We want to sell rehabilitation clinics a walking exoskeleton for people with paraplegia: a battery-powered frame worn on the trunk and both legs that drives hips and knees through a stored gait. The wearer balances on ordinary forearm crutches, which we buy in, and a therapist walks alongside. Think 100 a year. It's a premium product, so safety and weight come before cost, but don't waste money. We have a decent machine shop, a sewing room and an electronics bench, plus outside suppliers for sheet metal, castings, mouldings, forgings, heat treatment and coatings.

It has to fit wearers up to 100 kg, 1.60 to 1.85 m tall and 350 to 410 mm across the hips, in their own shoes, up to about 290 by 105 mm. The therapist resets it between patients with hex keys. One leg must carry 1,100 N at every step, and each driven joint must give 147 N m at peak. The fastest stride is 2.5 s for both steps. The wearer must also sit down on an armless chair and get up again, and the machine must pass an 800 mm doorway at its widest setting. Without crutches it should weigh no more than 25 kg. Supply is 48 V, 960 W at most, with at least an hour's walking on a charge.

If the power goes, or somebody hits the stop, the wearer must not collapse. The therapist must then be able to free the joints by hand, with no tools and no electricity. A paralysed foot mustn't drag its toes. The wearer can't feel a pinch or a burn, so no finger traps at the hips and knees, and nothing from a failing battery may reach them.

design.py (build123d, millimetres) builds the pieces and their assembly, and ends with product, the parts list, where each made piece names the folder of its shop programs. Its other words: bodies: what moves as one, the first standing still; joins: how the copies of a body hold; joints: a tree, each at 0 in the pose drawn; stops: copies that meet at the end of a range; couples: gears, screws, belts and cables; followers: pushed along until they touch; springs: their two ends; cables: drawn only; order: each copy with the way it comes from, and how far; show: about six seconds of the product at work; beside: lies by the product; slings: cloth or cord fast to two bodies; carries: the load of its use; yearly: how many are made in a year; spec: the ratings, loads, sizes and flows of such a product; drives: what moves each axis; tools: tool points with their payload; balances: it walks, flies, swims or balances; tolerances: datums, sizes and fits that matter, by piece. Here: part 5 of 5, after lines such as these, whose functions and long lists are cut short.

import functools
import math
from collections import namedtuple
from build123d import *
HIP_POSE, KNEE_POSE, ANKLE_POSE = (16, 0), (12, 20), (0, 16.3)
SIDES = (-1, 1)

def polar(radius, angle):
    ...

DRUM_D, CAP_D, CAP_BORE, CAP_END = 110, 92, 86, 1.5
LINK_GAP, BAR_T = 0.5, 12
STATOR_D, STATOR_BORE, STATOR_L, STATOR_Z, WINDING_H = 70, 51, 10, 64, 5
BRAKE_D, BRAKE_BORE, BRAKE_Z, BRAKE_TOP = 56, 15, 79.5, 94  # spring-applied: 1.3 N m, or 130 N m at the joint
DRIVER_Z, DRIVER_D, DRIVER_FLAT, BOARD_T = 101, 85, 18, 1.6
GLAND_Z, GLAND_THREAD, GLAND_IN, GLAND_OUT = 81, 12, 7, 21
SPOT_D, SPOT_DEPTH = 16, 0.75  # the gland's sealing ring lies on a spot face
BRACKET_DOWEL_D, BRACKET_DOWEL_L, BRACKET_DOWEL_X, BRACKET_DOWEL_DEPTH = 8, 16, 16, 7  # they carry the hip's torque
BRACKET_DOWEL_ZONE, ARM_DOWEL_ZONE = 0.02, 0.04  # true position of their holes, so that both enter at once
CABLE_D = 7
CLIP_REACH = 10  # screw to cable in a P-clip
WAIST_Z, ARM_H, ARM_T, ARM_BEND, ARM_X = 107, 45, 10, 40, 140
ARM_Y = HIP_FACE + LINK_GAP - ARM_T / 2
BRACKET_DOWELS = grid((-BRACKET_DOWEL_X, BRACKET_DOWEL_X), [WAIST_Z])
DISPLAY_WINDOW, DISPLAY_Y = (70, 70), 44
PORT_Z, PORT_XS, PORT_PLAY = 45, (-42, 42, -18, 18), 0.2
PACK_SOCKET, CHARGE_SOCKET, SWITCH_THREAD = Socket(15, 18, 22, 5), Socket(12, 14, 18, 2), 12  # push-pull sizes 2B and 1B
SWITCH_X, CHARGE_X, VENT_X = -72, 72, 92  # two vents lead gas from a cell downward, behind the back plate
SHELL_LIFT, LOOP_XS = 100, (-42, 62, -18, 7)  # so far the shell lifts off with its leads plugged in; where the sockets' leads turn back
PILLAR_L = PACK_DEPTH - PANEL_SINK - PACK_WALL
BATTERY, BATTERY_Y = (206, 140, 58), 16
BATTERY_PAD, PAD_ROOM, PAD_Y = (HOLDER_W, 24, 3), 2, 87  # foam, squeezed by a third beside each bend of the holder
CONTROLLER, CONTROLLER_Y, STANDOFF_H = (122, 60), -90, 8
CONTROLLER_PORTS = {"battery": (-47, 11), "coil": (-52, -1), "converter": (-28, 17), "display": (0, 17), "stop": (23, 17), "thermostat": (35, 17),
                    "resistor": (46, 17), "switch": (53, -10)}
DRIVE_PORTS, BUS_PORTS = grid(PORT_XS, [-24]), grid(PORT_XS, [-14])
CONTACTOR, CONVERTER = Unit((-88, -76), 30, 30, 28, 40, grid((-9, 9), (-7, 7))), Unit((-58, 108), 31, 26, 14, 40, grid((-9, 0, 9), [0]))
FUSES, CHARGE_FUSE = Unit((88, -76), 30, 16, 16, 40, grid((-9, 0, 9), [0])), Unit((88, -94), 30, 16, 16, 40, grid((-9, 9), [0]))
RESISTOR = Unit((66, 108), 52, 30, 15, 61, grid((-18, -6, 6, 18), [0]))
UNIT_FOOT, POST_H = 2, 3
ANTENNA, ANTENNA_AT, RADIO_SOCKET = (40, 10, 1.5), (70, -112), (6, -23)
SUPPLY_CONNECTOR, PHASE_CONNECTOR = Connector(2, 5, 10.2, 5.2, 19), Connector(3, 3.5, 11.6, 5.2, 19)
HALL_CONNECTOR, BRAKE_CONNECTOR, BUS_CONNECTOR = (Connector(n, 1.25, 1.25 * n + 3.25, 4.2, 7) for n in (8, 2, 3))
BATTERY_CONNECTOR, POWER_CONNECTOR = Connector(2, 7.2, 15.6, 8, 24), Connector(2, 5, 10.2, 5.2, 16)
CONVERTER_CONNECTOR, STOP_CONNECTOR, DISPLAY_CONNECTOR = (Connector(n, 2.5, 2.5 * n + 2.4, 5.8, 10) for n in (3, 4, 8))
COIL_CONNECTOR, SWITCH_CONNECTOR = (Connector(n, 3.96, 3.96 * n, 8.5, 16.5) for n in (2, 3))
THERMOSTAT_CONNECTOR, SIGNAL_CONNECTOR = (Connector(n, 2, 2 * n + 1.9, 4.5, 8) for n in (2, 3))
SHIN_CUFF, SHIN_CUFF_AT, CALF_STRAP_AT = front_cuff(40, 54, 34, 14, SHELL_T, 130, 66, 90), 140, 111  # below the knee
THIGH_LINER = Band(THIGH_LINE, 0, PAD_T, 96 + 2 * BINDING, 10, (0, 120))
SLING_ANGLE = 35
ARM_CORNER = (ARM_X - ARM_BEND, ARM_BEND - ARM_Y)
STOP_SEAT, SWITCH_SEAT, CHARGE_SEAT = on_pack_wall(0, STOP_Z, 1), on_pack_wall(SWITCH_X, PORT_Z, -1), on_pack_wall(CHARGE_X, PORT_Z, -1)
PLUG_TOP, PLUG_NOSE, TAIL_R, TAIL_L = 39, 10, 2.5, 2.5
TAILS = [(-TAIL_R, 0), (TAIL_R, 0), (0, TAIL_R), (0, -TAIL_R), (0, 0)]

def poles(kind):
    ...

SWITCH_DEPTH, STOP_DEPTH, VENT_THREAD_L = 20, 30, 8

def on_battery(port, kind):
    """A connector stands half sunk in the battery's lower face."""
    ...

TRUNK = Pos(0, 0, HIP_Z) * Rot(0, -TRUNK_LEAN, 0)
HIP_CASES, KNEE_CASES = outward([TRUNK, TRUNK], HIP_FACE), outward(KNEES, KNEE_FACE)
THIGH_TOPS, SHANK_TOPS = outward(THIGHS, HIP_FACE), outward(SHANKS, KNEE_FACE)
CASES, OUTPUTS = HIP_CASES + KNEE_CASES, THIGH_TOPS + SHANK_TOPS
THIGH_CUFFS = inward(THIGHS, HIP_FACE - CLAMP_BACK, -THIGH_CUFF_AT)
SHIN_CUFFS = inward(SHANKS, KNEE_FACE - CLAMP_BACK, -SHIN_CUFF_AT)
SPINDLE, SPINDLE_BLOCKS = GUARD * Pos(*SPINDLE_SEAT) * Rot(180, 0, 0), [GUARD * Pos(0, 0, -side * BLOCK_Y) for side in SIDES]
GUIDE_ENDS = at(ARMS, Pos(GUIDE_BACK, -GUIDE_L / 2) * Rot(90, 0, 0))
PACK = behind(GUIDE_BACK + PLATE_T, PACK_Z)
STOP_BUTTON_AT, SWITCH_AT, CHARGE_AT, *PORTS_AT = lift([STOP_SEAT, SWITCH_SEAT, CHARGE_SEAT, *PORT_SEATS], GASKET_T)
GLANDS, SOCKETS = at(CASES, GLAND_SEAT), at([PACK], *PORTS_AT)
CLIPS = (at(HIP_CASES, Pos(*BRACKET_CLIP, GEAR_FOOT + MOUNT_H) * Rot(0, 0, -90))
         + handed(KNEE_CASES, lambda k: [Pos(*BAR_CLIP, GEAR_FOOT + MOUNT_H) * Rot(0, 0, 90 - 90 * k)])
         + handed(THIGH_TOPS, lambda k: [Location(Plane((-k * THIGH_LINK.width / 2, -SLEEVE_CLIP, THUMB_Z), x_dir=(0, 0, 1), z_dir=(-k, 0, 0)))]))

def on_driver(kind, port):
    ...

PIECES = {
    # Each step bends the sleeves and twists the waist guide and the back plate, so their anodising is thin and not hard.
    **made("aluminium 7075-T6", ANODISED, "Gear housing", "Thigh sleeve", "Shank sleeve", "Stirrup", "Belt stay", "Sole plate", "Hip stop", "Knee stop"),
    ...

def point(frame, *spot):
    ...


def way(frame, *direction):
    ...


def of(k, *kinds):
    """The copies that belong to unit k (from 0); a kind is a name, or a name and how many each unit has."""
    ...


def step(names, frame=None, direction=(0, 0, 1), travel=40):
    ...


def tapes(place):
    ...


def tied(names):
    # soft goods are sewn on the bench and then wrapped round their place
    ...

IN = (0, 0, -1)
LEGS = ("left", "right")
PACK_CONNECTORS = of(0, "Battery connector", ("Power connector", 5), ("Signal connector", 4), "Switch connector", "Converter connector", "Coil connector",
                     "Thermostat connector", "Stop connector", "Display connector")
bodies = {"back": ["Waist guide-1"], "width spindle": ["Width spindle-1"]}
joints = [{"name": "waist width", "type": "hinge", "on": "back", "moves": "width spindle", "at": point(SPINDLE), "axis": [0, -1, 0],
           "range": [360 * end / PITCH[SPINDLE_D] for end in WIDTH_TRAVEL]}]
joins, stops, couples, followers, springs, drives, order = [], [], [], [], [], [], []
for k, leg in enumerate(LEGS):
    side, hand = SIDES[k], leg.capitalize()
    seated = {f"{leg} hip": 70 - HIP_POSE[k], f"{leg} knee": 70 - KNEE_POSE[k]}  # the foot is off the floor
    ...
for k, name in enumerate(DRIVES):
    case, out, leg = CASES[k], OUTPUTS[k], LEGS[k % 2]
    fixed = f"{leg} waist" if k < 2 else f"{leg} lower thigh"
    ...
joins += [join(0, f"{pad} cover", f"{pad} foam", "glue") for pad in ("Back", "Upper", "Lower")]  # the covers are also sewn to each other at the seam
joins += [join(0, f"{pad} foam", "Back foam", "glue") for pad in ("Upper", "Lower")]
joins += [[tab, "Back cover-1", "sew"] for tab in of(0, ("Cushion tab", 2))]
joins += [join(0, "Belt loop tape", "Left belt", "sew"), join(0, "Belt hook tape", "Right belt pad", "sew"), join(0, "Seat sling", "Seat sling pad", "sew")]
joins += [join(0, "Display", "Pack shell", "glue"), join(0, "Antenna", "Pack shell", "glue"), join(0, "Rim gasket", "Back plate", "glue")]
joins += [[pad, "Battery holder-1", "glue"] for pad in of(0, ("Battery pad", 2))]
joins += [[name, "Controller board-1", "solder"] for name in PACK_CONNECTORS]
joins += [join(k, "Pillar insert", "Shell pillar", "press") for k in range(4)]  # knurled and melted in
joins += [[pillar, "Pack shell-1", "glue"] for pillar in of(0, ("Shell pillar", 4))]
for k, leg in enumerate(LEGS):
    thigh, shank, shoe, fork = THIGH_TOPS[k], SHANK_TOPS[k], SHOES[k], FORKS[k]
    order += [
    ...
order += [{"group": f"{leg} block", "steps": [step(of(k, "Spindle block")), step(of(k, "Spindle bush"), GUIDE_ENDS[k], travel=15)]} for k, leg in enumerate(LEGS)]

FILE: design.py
order += [
    {"group": "spindle", "steps": [
        step(of(0, "Width spindle")), step(of(0, "Left width nut"), SPINDLE, IN, 100), step(of(0, "Right width nut"), SPINDLE, travel=100),
        step(["@left block"], SPINDLE, IN, 15), step(["@right block"], SPINDLE, travel=15)]},
    {"group": "shell", "steps": [
        step(of(0, "Pack shell")), step(of(0, ("Shell pillar", 4), "Display", "Antenna"), PACK, IN, 80), step(of(0, ("Pillar insert", 4)), PACK, IN),
        step(of(0, "Stop button gasket"), PACK * STOP_SEAT), step(of(0, ("Panel gasket", 4), ("Socket gasket", 4)), PACK * SWITCH_SEAT),
        step(of(0, "Stop button body", "Stop button head"), PACK * STOP_SEAT), step(of(0, "Stop button ring"), PACK * STOP_SEAT, IN),
        step(of(0, ("Pack socket", 4), "Power switch", "Charge socket", ("Pack vent", 2)), PACK * SWITCH_SEAT),
        step(of(0, ("Panel ring", 4), ("Socket ring", 4)), PACK * SWITCH_SEAT, IN, 30)]},
    {"group": "holder", "steps": [step(of(0, "Battery holder")), step(of(0, ("Battery pad", 2)), PACK, IN, 70)]},
    {"group": "controller", "steps": [step(of(0, "Controller board")), step(PACK_CONNECTORS, PACK)]},
    {"group": "cushion", "steps": [
        step(of(0, "Back foam")), step(of(0, "Back cover"), PACK, IN, 80), step(of(0, "Upper foam", "Lower foam"), PACK),
        step(of(0, "Upper cover", "Lower cover"), PACK, travel=70), step(of(0, ("Back loop tape", 2)), PACK), step(of(0, ("Back hook tape", 2)), PACK),
        *[step(of(k, "Cushion tab"), HIP_CASES[k]) for k in (0, 1)]]},
    step(of(0, "Waist guide")), step(of(0, ("Gib screw", 4)), TRUNK, IN), step(of(0, "Waist gib"), PACK), step(of(0, ("Waist arm", 2)), PACK, travel=200),
    *[step(of(k, kind), GUIDE_ENDS[k], travel=25) for k in (0, 1) for kind in ("Guide end", ("Guide end screw", 2))],
    step(of(0, "Back plate"), PACK), step(of(0, ("Plate screw", 8)), PACK), step(["@spindle"], PACK),
    *[step(of(0, *kinds), PACK, travel=80) for kinds in (
        ["Spindle guard"], [("Guard screw", 4)], ["Contactor", "Fuse", "Charge fuse", "Converter", "Brake resistor", ("Standoff", 4)], [("Unit screw", 10)],
        [("Battery angle", 2)])],
    step(of(1, ("Holder screw", 4)), PACK, travel=80), step(["@controller"], PACK, travel=80), step(of(0, ("Controller screw", 4)), PACK, travel=80),
    step(of(0, "Battery", "Battery plug", "Charge plug"), PACK, travel=80), step(["@holder"], PACK, travel=80), step(of(0, ("Holder screw", 4)), PACK, travel=80),
    step(of(0, "Rim gasket"), PACK, travel=80), step(["@shell"], PACK, travel=SHELL_LIFT), step(of(0, ("Shell screw", 4)), PACK, IN), step(["@cushion"], PACK, IN, 200),
]
for k, leg in enumerate(LEGS):
    order += [step(of(k, ("Bracket dowel", 2)), HIP_CASES[k]), step(of(k, "Belt stay"), HIP_CASES[k], IN), step([f"@{leg} leg"], HIP_CASES[k], travel=220),
              step(of(k, ("Bracket screw", 4)), HIP_CASES[k]), step(of(k, "Clip mount") + of(k + 2, "Clip mount"), HIP_CASES[k], travel=15)]
    order += tied(of(k, "Thigh liner", "Knee liner", "Shin liner", "Thigh strap pad", "Thigh strap", *tapes("Thigh"), "Pull loop", "Knee strap pad", "Calf strap pad",
                     "Ankle band", "Stay loop") + of(0, *[f"{leg.capitalize()} {part}" for part in ("belt pad", "belt", "seat strap")]))
order += tied(of(0, *tapes("Belt"), "Seat sling pad", "Seat sling"))
order += [step([plug], place, travel=15) for plug, place in zip(of(0, ("Pack plug", 4)), SOCKETS)]
order += [step([name], place, travel=15) for place, *names in zip(CLIPS, of(0, ("Cable clip", 6)), of(0, ("Mount screw", 4), ("Clip screw", 2))) for name in names]
order += [step(of(k, "Crutch ferrule", "Crutch shaft", "Crutch top"), HIP_CASES[k]) for k in (0, 1)]

MAIN_WIRE, POWER_WIRE, SIGNAL_WIRE, TWISTED_PAIR, RIBBON, BEND = 3, 1.6, 1.2, 1.6, 1, 3.3
RED, BLACK_WIRE, WHITE, YELLOW, SHEATH = "red plastic", "black plastic", "white plastic", "yellow plastic", "#4b4a48 rubber"


def via(body, frame, spot, direction):
    return [body, point(frame, *spot), way(frame, *direction)]


def wire(d, finish, *corners, body="back", frame=PACK):
    """A wire that runs straight between corners, which are rounded to BEND diameters."""
    spots = [Vector(corner) for corner in corners]
    ways = [(b - a).normalized() for a, b in zip(spots, spots[1:])]
    course = [(spots[0], ways[0])]
    for corner, before, after in zip(spots[1:], ways, ways[1:]):
        back = BEND * d * math.tan(math.radians(before.get_angle(after) / 2))
        course += [(corner - before * back, before), (corner + after * back, after)]
    course.append((spots[-1], ways[-1]))
    kept = [a for a, b in zip(course, course[1:]) if (b[0] - a[0]).length > 0.3] + course[-1:]
    return {"d": d, "finish": finish, "through": [via(body, frame, *stage) for stage in kept]}


def arch(d, finish, start, end, height, *between):
    return wire(d, finish, start, *[(x, y, height) for x, y in (start[:2], *between, end[:2])], end)


LOOP_TOP, LOOP_UNDER, LOOP_Y = PILLAR_L - 2, PILLAR_L - 13, BATTERY_Y - BATTERY[1] / 2 - 3


def service_loop(start, lane, turn):
    """The corners of a lead from the shell's lower wall: up at x = lane, forward to the battery, and round at x = turn."""
    y, z = start[1] + 8, start[2]
    return [start, (lane, y, z), (lane, y, LOOP_TOP), (turn, LOOP_Y, LOOP_TOP), (turn, LOOP_Y, LOOP_UNDER)]


def posts(unit):
    return [(unit.at[0] + x, unit.at[1] + y, unit.high + POST_H) for x, y in unit.posts]


def pins(kind, port):
    x, y = CONTROLLER_PORTS.get(port, port)
    return [(x + pole, y + CONTROLLER_Y, STANDOFF_H + BOARD_T + kind.length) for pole in poles(kind)]


def middle(spots):
    return tuple(sum(values) / len(spots) for values in zip(*spots))


def drive_wires(body, frame):
    """From the gland, the motor and the brake to the driver board."""
    def rising(d, finish, kind, port, pole, *start, y=29):
        x, end, z = point(on_driver(kind, port), pole, 0, kind.length)
        return wire(d, finish, *(start or [(x, y, STATOR_Z + STATOR_L + WINDING_H)]), (x, y, z), (x, end, z), body=body, frame=frame)

    def core(k):
        return [(1.2 * k, y, GLAND_Z - 1.2 * k) for y in (CAP_D / 2 - SPOT_DEPTH - GLAND_IN, 33)]

    (plus, minus), (run, *pair) = poles(SUPPLY_CONNECTOR), poles(BUS_CONNECTOR)
    coil = [[(*polar(BRAKE_D / 2, angle), BRAKE_TOP - 4), (polar(BRAKE_D / 2, angle)[0], 29, BRAKE_TOP - 4)] for angle in (140, 133)]
    return [rising(POWER_WIRE, BLACK_WIRE, SUPPLY_CONNECTOR, "supply", minus, *core(1.5)), rising(POWER_WIRE, RED, SUPPLY_CONNECTOR, "supply", plus, *core(0.5)),
            rising(TWISTED_PAIR, WHITE, BUS_CONNECTOR, "bus", sum(pair) / 2, *core(-0.5)), rising(SIGNAL_WIRE, YELLOW, BUS_CONNECTOR, "bus", run, *core(-1.5)),
            rising(RIBBON, WHITE, HALL_CONNECTOR, "hall", -3, y=29.5),
            *[rising(POWER_WIRE, YELLOW, PHASE_CONNECTOR, "phases", pole) for pole in poles(PHASE_CONNECTOR)],
            *[rising(SIGNAL_WIRE, BLACK_WIRE, BRAKE_CONNECTOR, "brake", pole, *lead) for pole, lead in zip(poles(BRAKE_CONNECTOR), coil)]]


def pack_wires():
    """Every lead to the shell has a loop, so that the shell lifts straight off by SHELL_LIFT, and a hand reaches all plugs under its rim."""
    (cell_minus, cell_plus), (charge_minus, charge_plus) = ([tuple(point(Pos(0, BATTERY_Y) * on_battery(port, kind), pole, 0, kind.length)) for pole in poles(kind)]
                                                            for port, kind in (("power", BATTERY_CONNECTOR), ("charge", POWER_CONNECTOR)))
    (fused, feed, standby), (*coil, line, load), (*thermostat, hot, cold) = posts(FUSES), posts(CONTACTOR), posts(RESISTOR)
    (plus, minus), (*switched, standby_pin) = pins(BATTERY_CONNECTOR, "battery"), pins(SWITCH_CONNECTOR, "switch")
    over, lane, high, low = BATTERY[2] + PAD_ROOM + 4.5, BATTERY_Y - BATTERY[1] / 2 - 7, cell_plus[2], charge_plus[2]
    screen, glass = middle(pins(DISPLAY_CONNECTOR, "display")), (0, DISPLAY_Y - DISPLAY_WINDOW[1] / 2 - 7, PILLAR_L - 2.5)
    radio, aerial = (RADIO_SOCKET[0], RADIO_SOCKET[1] + CONTROLLER_Y), (ANTENNA_AT[0] - ANTENNA[0] / 2, ANTENNA_AT[1], PILLAR_L - 0.8)
    wires = [wire(MAIN_WIRE, RED, cell_plus, (*feed[:2], high), feed),
             wire(MAIN_WIRE, BLACK_WIRE, cell_minus, (cell_minus[0], minus[1], high), (*minus[:2], high), minus),
             arch(MAIN_WIRE, RED, fused, line, high - 6.5, (55, lane), (-65, lane)), arch(MAIN_WIRE, RED, load, plus, high - 2),
             arch(SIGNAL_WIRE, RED, standby, standby_pin, low + 4, (86, -85), (60, -85)),
             wire(RIBBON, WHITE, screen, (*screen[:2], high + 6), (0, -112, high + 6), (0, -112, glass[2]), glass),
             wire(SIGNAL_WIRE, BLACK_WIRE, (*radio, STANDOFF_H + BOARD_T), (*radio, LOOP_UNDER), (-50, -122, LOOP_UNDER), (-50, -122, aerial[2]), aerial)]
    wires += [arch(SIGNAL_WIRE, WHITE, post, pin, height) for post, pin, height in zip(coil[::-1], pins(COIL_CONNECTOR, "coil"), (36, 39))]
    wires += [arch(SIGNAL_WIRE, finish, pin, post, over) for finish, pin, post in zip((RED, BLACK_WIRE, YELLOW), pins(CONVERTER_CONNECTOR, "converter"), posts(CONVERTER))]
    wires += [arch(POWER_WIRE, RED, pin, post, over) for pin, post in zip(pins(POWER_CONNECTOR, "resistor"), (hot, cold))]
    wires += [arch(SIGNAL_WIRE, WHITE, pin, post, over) for pin, post in zip(pins(THERMOSTAT_CONNECTOR, "thermostat"), thermostat)]
    for pin, pole in zip(pins(STOP_CONNECTOR, "stop"), poles(STOP_CONNECTOR)):
        x, y, z = point(STOP_BUTTON_AT, pole, 0, -STOP_DEPTH)
        wires.append(wire(SIGNAL_WIRE, YELLOW, pin, (*pin[:2], over), (pin[0], -20, over), (pin[0] - 50, 15, over), (pin[0] + 10, 55, over),
                          (x, y - 10, over), (x, y - 10, z), (x, y, z)))
    for pin, k in zip(switched, SIDES[::-1]):
        x, across = SWITCH_X + 2 * k, pin[1] + 4 + k
        wires.append(wire(SIGNAL_WIRE, RED, *service_loop(point(SWITCH_AT, 2 * k, 0, -SWITCH_DEPTH), x, x), (x, across, LOOP_UNDER), (x, across, high - 3 - k),
                          (pin[0] - 9, across, high - 3 - k), (*pin[:2], high - 3 - k), pin))
    (charge_out, charge_in), (left, right) = posts(CHARGE_FUSE), (point(CHARGE_AT, *tail, -CHARGE_SOCKET.length - TAIL_L) for tail in TAILS[:2])
    wires += [wire(POWER_WIRE, BLACK_WIRE, *service_loop(left, left[0], left[0]), (charge_minus[0], -92, LOOP_UNDER), (charge_minus[0], -92, low), charge_minus),
              wire(POWER_WIRE, RED, *service_loop(right, right[0], right[0]), (*charge_in[:2], LOOP_UNDER), charge_in),
              wire(POWER_WIRE, RED, charge_out, (*charge_out[:2], low), (charge_plus[0], charge_out[1] + 6, low), charge_plus)]
    for seat, x, turn, power, bus in zip(PORTS_AT, PORT_XS, LOOP_XS, DRIVE_PORTS, BUS_PORTS):
        (*pair, run), down, back = pins(SIGNAL_CONNECTOR, bus), x + (turn - x) / 4, CONTROLLER_Y + 2
        for finish, tail, aside, pin in zip((BLACK_WIRE, RED, WHITE, YELLOW), TAILS, (-3, 3, -1, 1), (*pins(POWER_CONNECTOR, power), middle(pair), run)):
            wires.append(wire(POWER_WIRE, finish, *service_loop(point(seat, *tail, -PACK_SOCKET.length - TAIL_L), x + aside, turn + aside),
                              (down + aside, back, LOOP_UNDER), (down + aside, back, low + 2), (*pin[:2], low + 2), pin))
    return wires

def leg_cables(k):
    """Both leave the backpack downward and pass under the seat strap; the knee's goes on round the front of the hip and down the thigh."""
    side, leg = SIDES[k], LEGS[k]

    def waist(spot, direction, body=f"{leg} waist"):
        return via(body, TRUNK, *[(x, side * y, z) for x, y, z in (spot, direction)])

    def under_strap(z, fall):
        out, across = polar(ARM_BEND + ARM_T / 2 + CABLE_D / 2 + 0.7, 90 - SLING_ANGLE)
        return waist((ARM_CORNER[0] + out, across - ARM_CORNER[1], z), (*polar(1, 180 - SLING_ANGLE), -fall))

    def clip(n, body, sense):
        return [via(f"{leg} {body}", CLIPS[n + k], (CLIP_REACH, sense * end, CABLE_D / 2 + 1.2), (0, sense, 0)) for end in (-5, 5)]

    def plug(n):
        return via("back", SOCKETS[n + k], (0, 0, PLUG_TOP), (0, 0, 1))

    def gland(n, body):
        return [via(f"{leg} {body}", GLANDS[n + k], (0, 0, z), IN) for z in (GLAND_OUT, -GLAND_IN)]

    def thigh(spot, direction=(0, -1, 0)):
        return via(f"{leg} thigh", THIGH_TOPS[k], *[(side * x, y, z) for x, y, z in (spot, direction)])

    face, bow = CABLE_D / 2 + 0.5, 88 + HIP_POSE[k]
    slack = [thigh((34, -160, face)), thigh((11, -183, face), (-1, 0, 0)), thigh((-5, -183, face), (-1, 0, 0)), thigh((-28, -206, face)),
             thigh((-5, -229, face), (1, 0, 0)), thigh((18, -252, face)), thigh((4, -277, face), (-0.85, -0.5, 0))]  # for the longest thigh
    hip = [plug(0), waist((197, 70, 54), (0, 1, 0), "back"), waist((180, 160, 80), (-0.45, 0.8, 0.45)), under_strap(WAIST_Z + 6, -0.3),
           waist((84, 240, 120), (-0.3, 0.9, 0.3)), waist((36, 300, 116), (-0.9, 0, -0.5)), *gland(0, "waist")]  # it bows out for the widest waist
    knee = [plug(2), waist((203, 52, 45), (0, 1, 0), "back"), waist((184, 158, 69), (-0.45, 0.8, 0.45)), under_strap(WAIST_Z - 3, 0),
            waist((88, 219, 82), (-0.7, 0.15, -0.7)), waist((44, 226, 55), (-1, 0, 0)), *clip(0, "waist", side),
            waist((-50, 220, 38), (-0.7, -0.2, -0.7)), waist((-bow, 196, -38), (0.1, 0, -1)), *clip(4, "thigh", side), *slack, *clip(2, "lower thigh", side),
            via(f"{leg} lower thigh", KNEE_CASES[k], (-side * CLIP_REACH / 2, 91, 51.6), (side * 0.17, 0, 1)), *gland(2, "lower thigh")]
    return [{"d": CABLE_D, "finish": SHEATH, "through": through} for through in (hip, knee)]


# Rails
#   48 V 20 A: battery and its XT60, 20 A fuse, contactor, controller board's planes, one XT30 and one pack socket for each drive.
#     Motor currents circulate in the bridges, and the battery gives only the power: 52 N m at 55 degrees a second take 2 A of it, and 147 N m 8 A.
#     The controller allows one drive 15 A, and all four 19 A.
#   48 V 1 A standby: the fuse block's 1 A way, power switch, converter.
#   12 V 0.5 A: converter; it feeds the contactor's coil, the chopper's gate and the controller's 3.3 V 0.5 A regulator.
#   In each drive, 12 V 1 A for the brake and the gates and 3.3 V 0.1 A for logic and sensors are made on its driver board; both stop under 35 V.
#   54.6 V 3 A charge: charge socket, 5 A fuse, the battery's XT30 and protection board.
# Each hip and knee
#   Motor, 7.2 A and 20 A peak: the driver board's 100 V bridge, by three 1 mm2 leads and an MR30; Hall sensors, thermistor and thermostat by a ribbon of eight.
#     The driver lowers the current from 75 C in the winding, or from 45 C at its own sensor in the drum. At 90 C the thermostat opens the run line.
#   Brake, 12 V 0.67 A to release and a third of that to stay open: a switch on the driver board, by two leads. Without power it holds;
#     two turns of the thumb screw under the drum then free the joint. At each start the driver tries that the brake holds.
#   Both encoder readers are soldered under the driver board.
#   One shielded 7 mm cable, 2 x 1.5 mm2, a CAN pair and the run line, runs from its pack socket through the gland to the driver board's XT30 and bus plug.
# Stop button: four wires to the controller. One contact is read. The other feeds the contactor's coil and the run line to all four drivers.
#   Without that line a driver's 12 V is held off by a diode and a resistor: its bridge opens and its brake closes, whatever the bus and the programs do.
# Brake resistor: the controller, which stays on, switches it across the bus above 56 V. Its thermostat is in series with the contactor's coil.
# Trunk tilt: an inertial sensor on the controller, which starts a step when the wearer leans and halts when he leans too far.
# Commands: the attendant's touch display, by a ribbon of eight, or a tablet, by the radio and the antenna in the shell.
cables = [*leg_cables(0), *leg_cables(1), *pack_wires()]
for k, case in enumerate(CASES):
    cables += drive_wires(f"{LEGS[k % 2]} {'waist' if k < 2 else 'lower thigh'}", case)


def stance(left, right, seconds):
    poses = {"hip": HIP_POSE, "knee": KNEE_POSE, "ankle": ANKLE_POSE}
    return {"move": {f"{leg} {joint}": round(angle - poses[joint][k], 1) for k, (leg, angles) in enumerate(zip(LEGS, (left, right)))
                     for joint, angle in zip(poses, angles)}, "seconds": seconds}


STAND, PUSH_OFF, SWING, HEEL_STRIKE = (6, 2, 0), (-12, 8, 14), (33, 53, 14), (26, 4, -6)

product = {
    "name": "Lower limb walking exoskeleton",
    "yearly": 100,
    "pieces": PIECES,
    "bodies": bodies,
    "joins": joins,
    "joints": joints,
    "stops": stops,
    "couples": couples,
    "followers": followers,
    "springs": springs,
    "slings": [[name, "left waist", "right waist"] for name in of(0, "Seat sling pad", "Seat sling")],
    "drives": drives,
    # each leg of a 100 kg wearer: 10 kg in the thigh cuff and 6 kg in the shin cuff
    "tools": [{"on": of(k, shell)[0], "at": point(cuffs[k], *middle([post[:2] for post in band.posts[1:3]]), 0), "payload_kg": kg}
              for shell, cuffs, band, kg in (("Thigh shell", THIGH_CUFFS, THIGH_LINER, 10), ("Shin shell", SHIN_CUFFS, SHIN_CUFF.liner, 6)) for k in (0, 1)],
    "carries": [{"on": of(0, "Sole plate"), "newtons": 1000}],
    "balances": True,  # it walks; the wearer keeps the balance on the crutches
    "tolerances": {"Hip bracket": {"features": [{"at": [x, z, LINK_GAP + BRACKET_DOWEL_DEPTH / 2], "position": BRACKET_DOWEL_ZONE} for x, z in BRACKET_DOWELS]},
                   "Waist arm": {"features": [{"at": [x, -ARM_Y, z - WAIST_Z], "position": ARM_DOWEL_ZONE} for x, z in BRACKET_DOWELS]}},
    "cables": cables,
    "order": order,
    "beside": of(0, ("Crutch ferrule", 2), ("Crutch shaft", 2), ("Crutch top", 2)),  # the wearer holds them
    "show": [stance(STAND, SWING, 1), stance(PUSH_OFF, HEEL_STRIKE, 0.8), stance(SWING, STAND, 0.9), stance(HEEL_STRIKE, PUSH_OFF, 0.8),
             stance(STAND, SWING, 0.9), stance(PUSH_OFF, HEEL_STRIKE, 0.8), stance((72, 85, 8), STAND, 1.2), stance(*zip(HIP_POSE, KNEE_POSE, ANKLE_POSE), 1.2)],
    "spec": {"grams": 25000 + 2 * 550,
             "volts": 48, "watts": 960,
             "loads": [{"joint": drive["joint"], "newton_metres": drive["peak"]} for drive in drives]
             + [{"on": "Hip bracket-1", "newtons": 1100, "way": [0, 0, -1], "at": point(HIP_CASES[0], 0, WAIST_Z, LINK_GAP)}]},  # all the weight on one leg
}
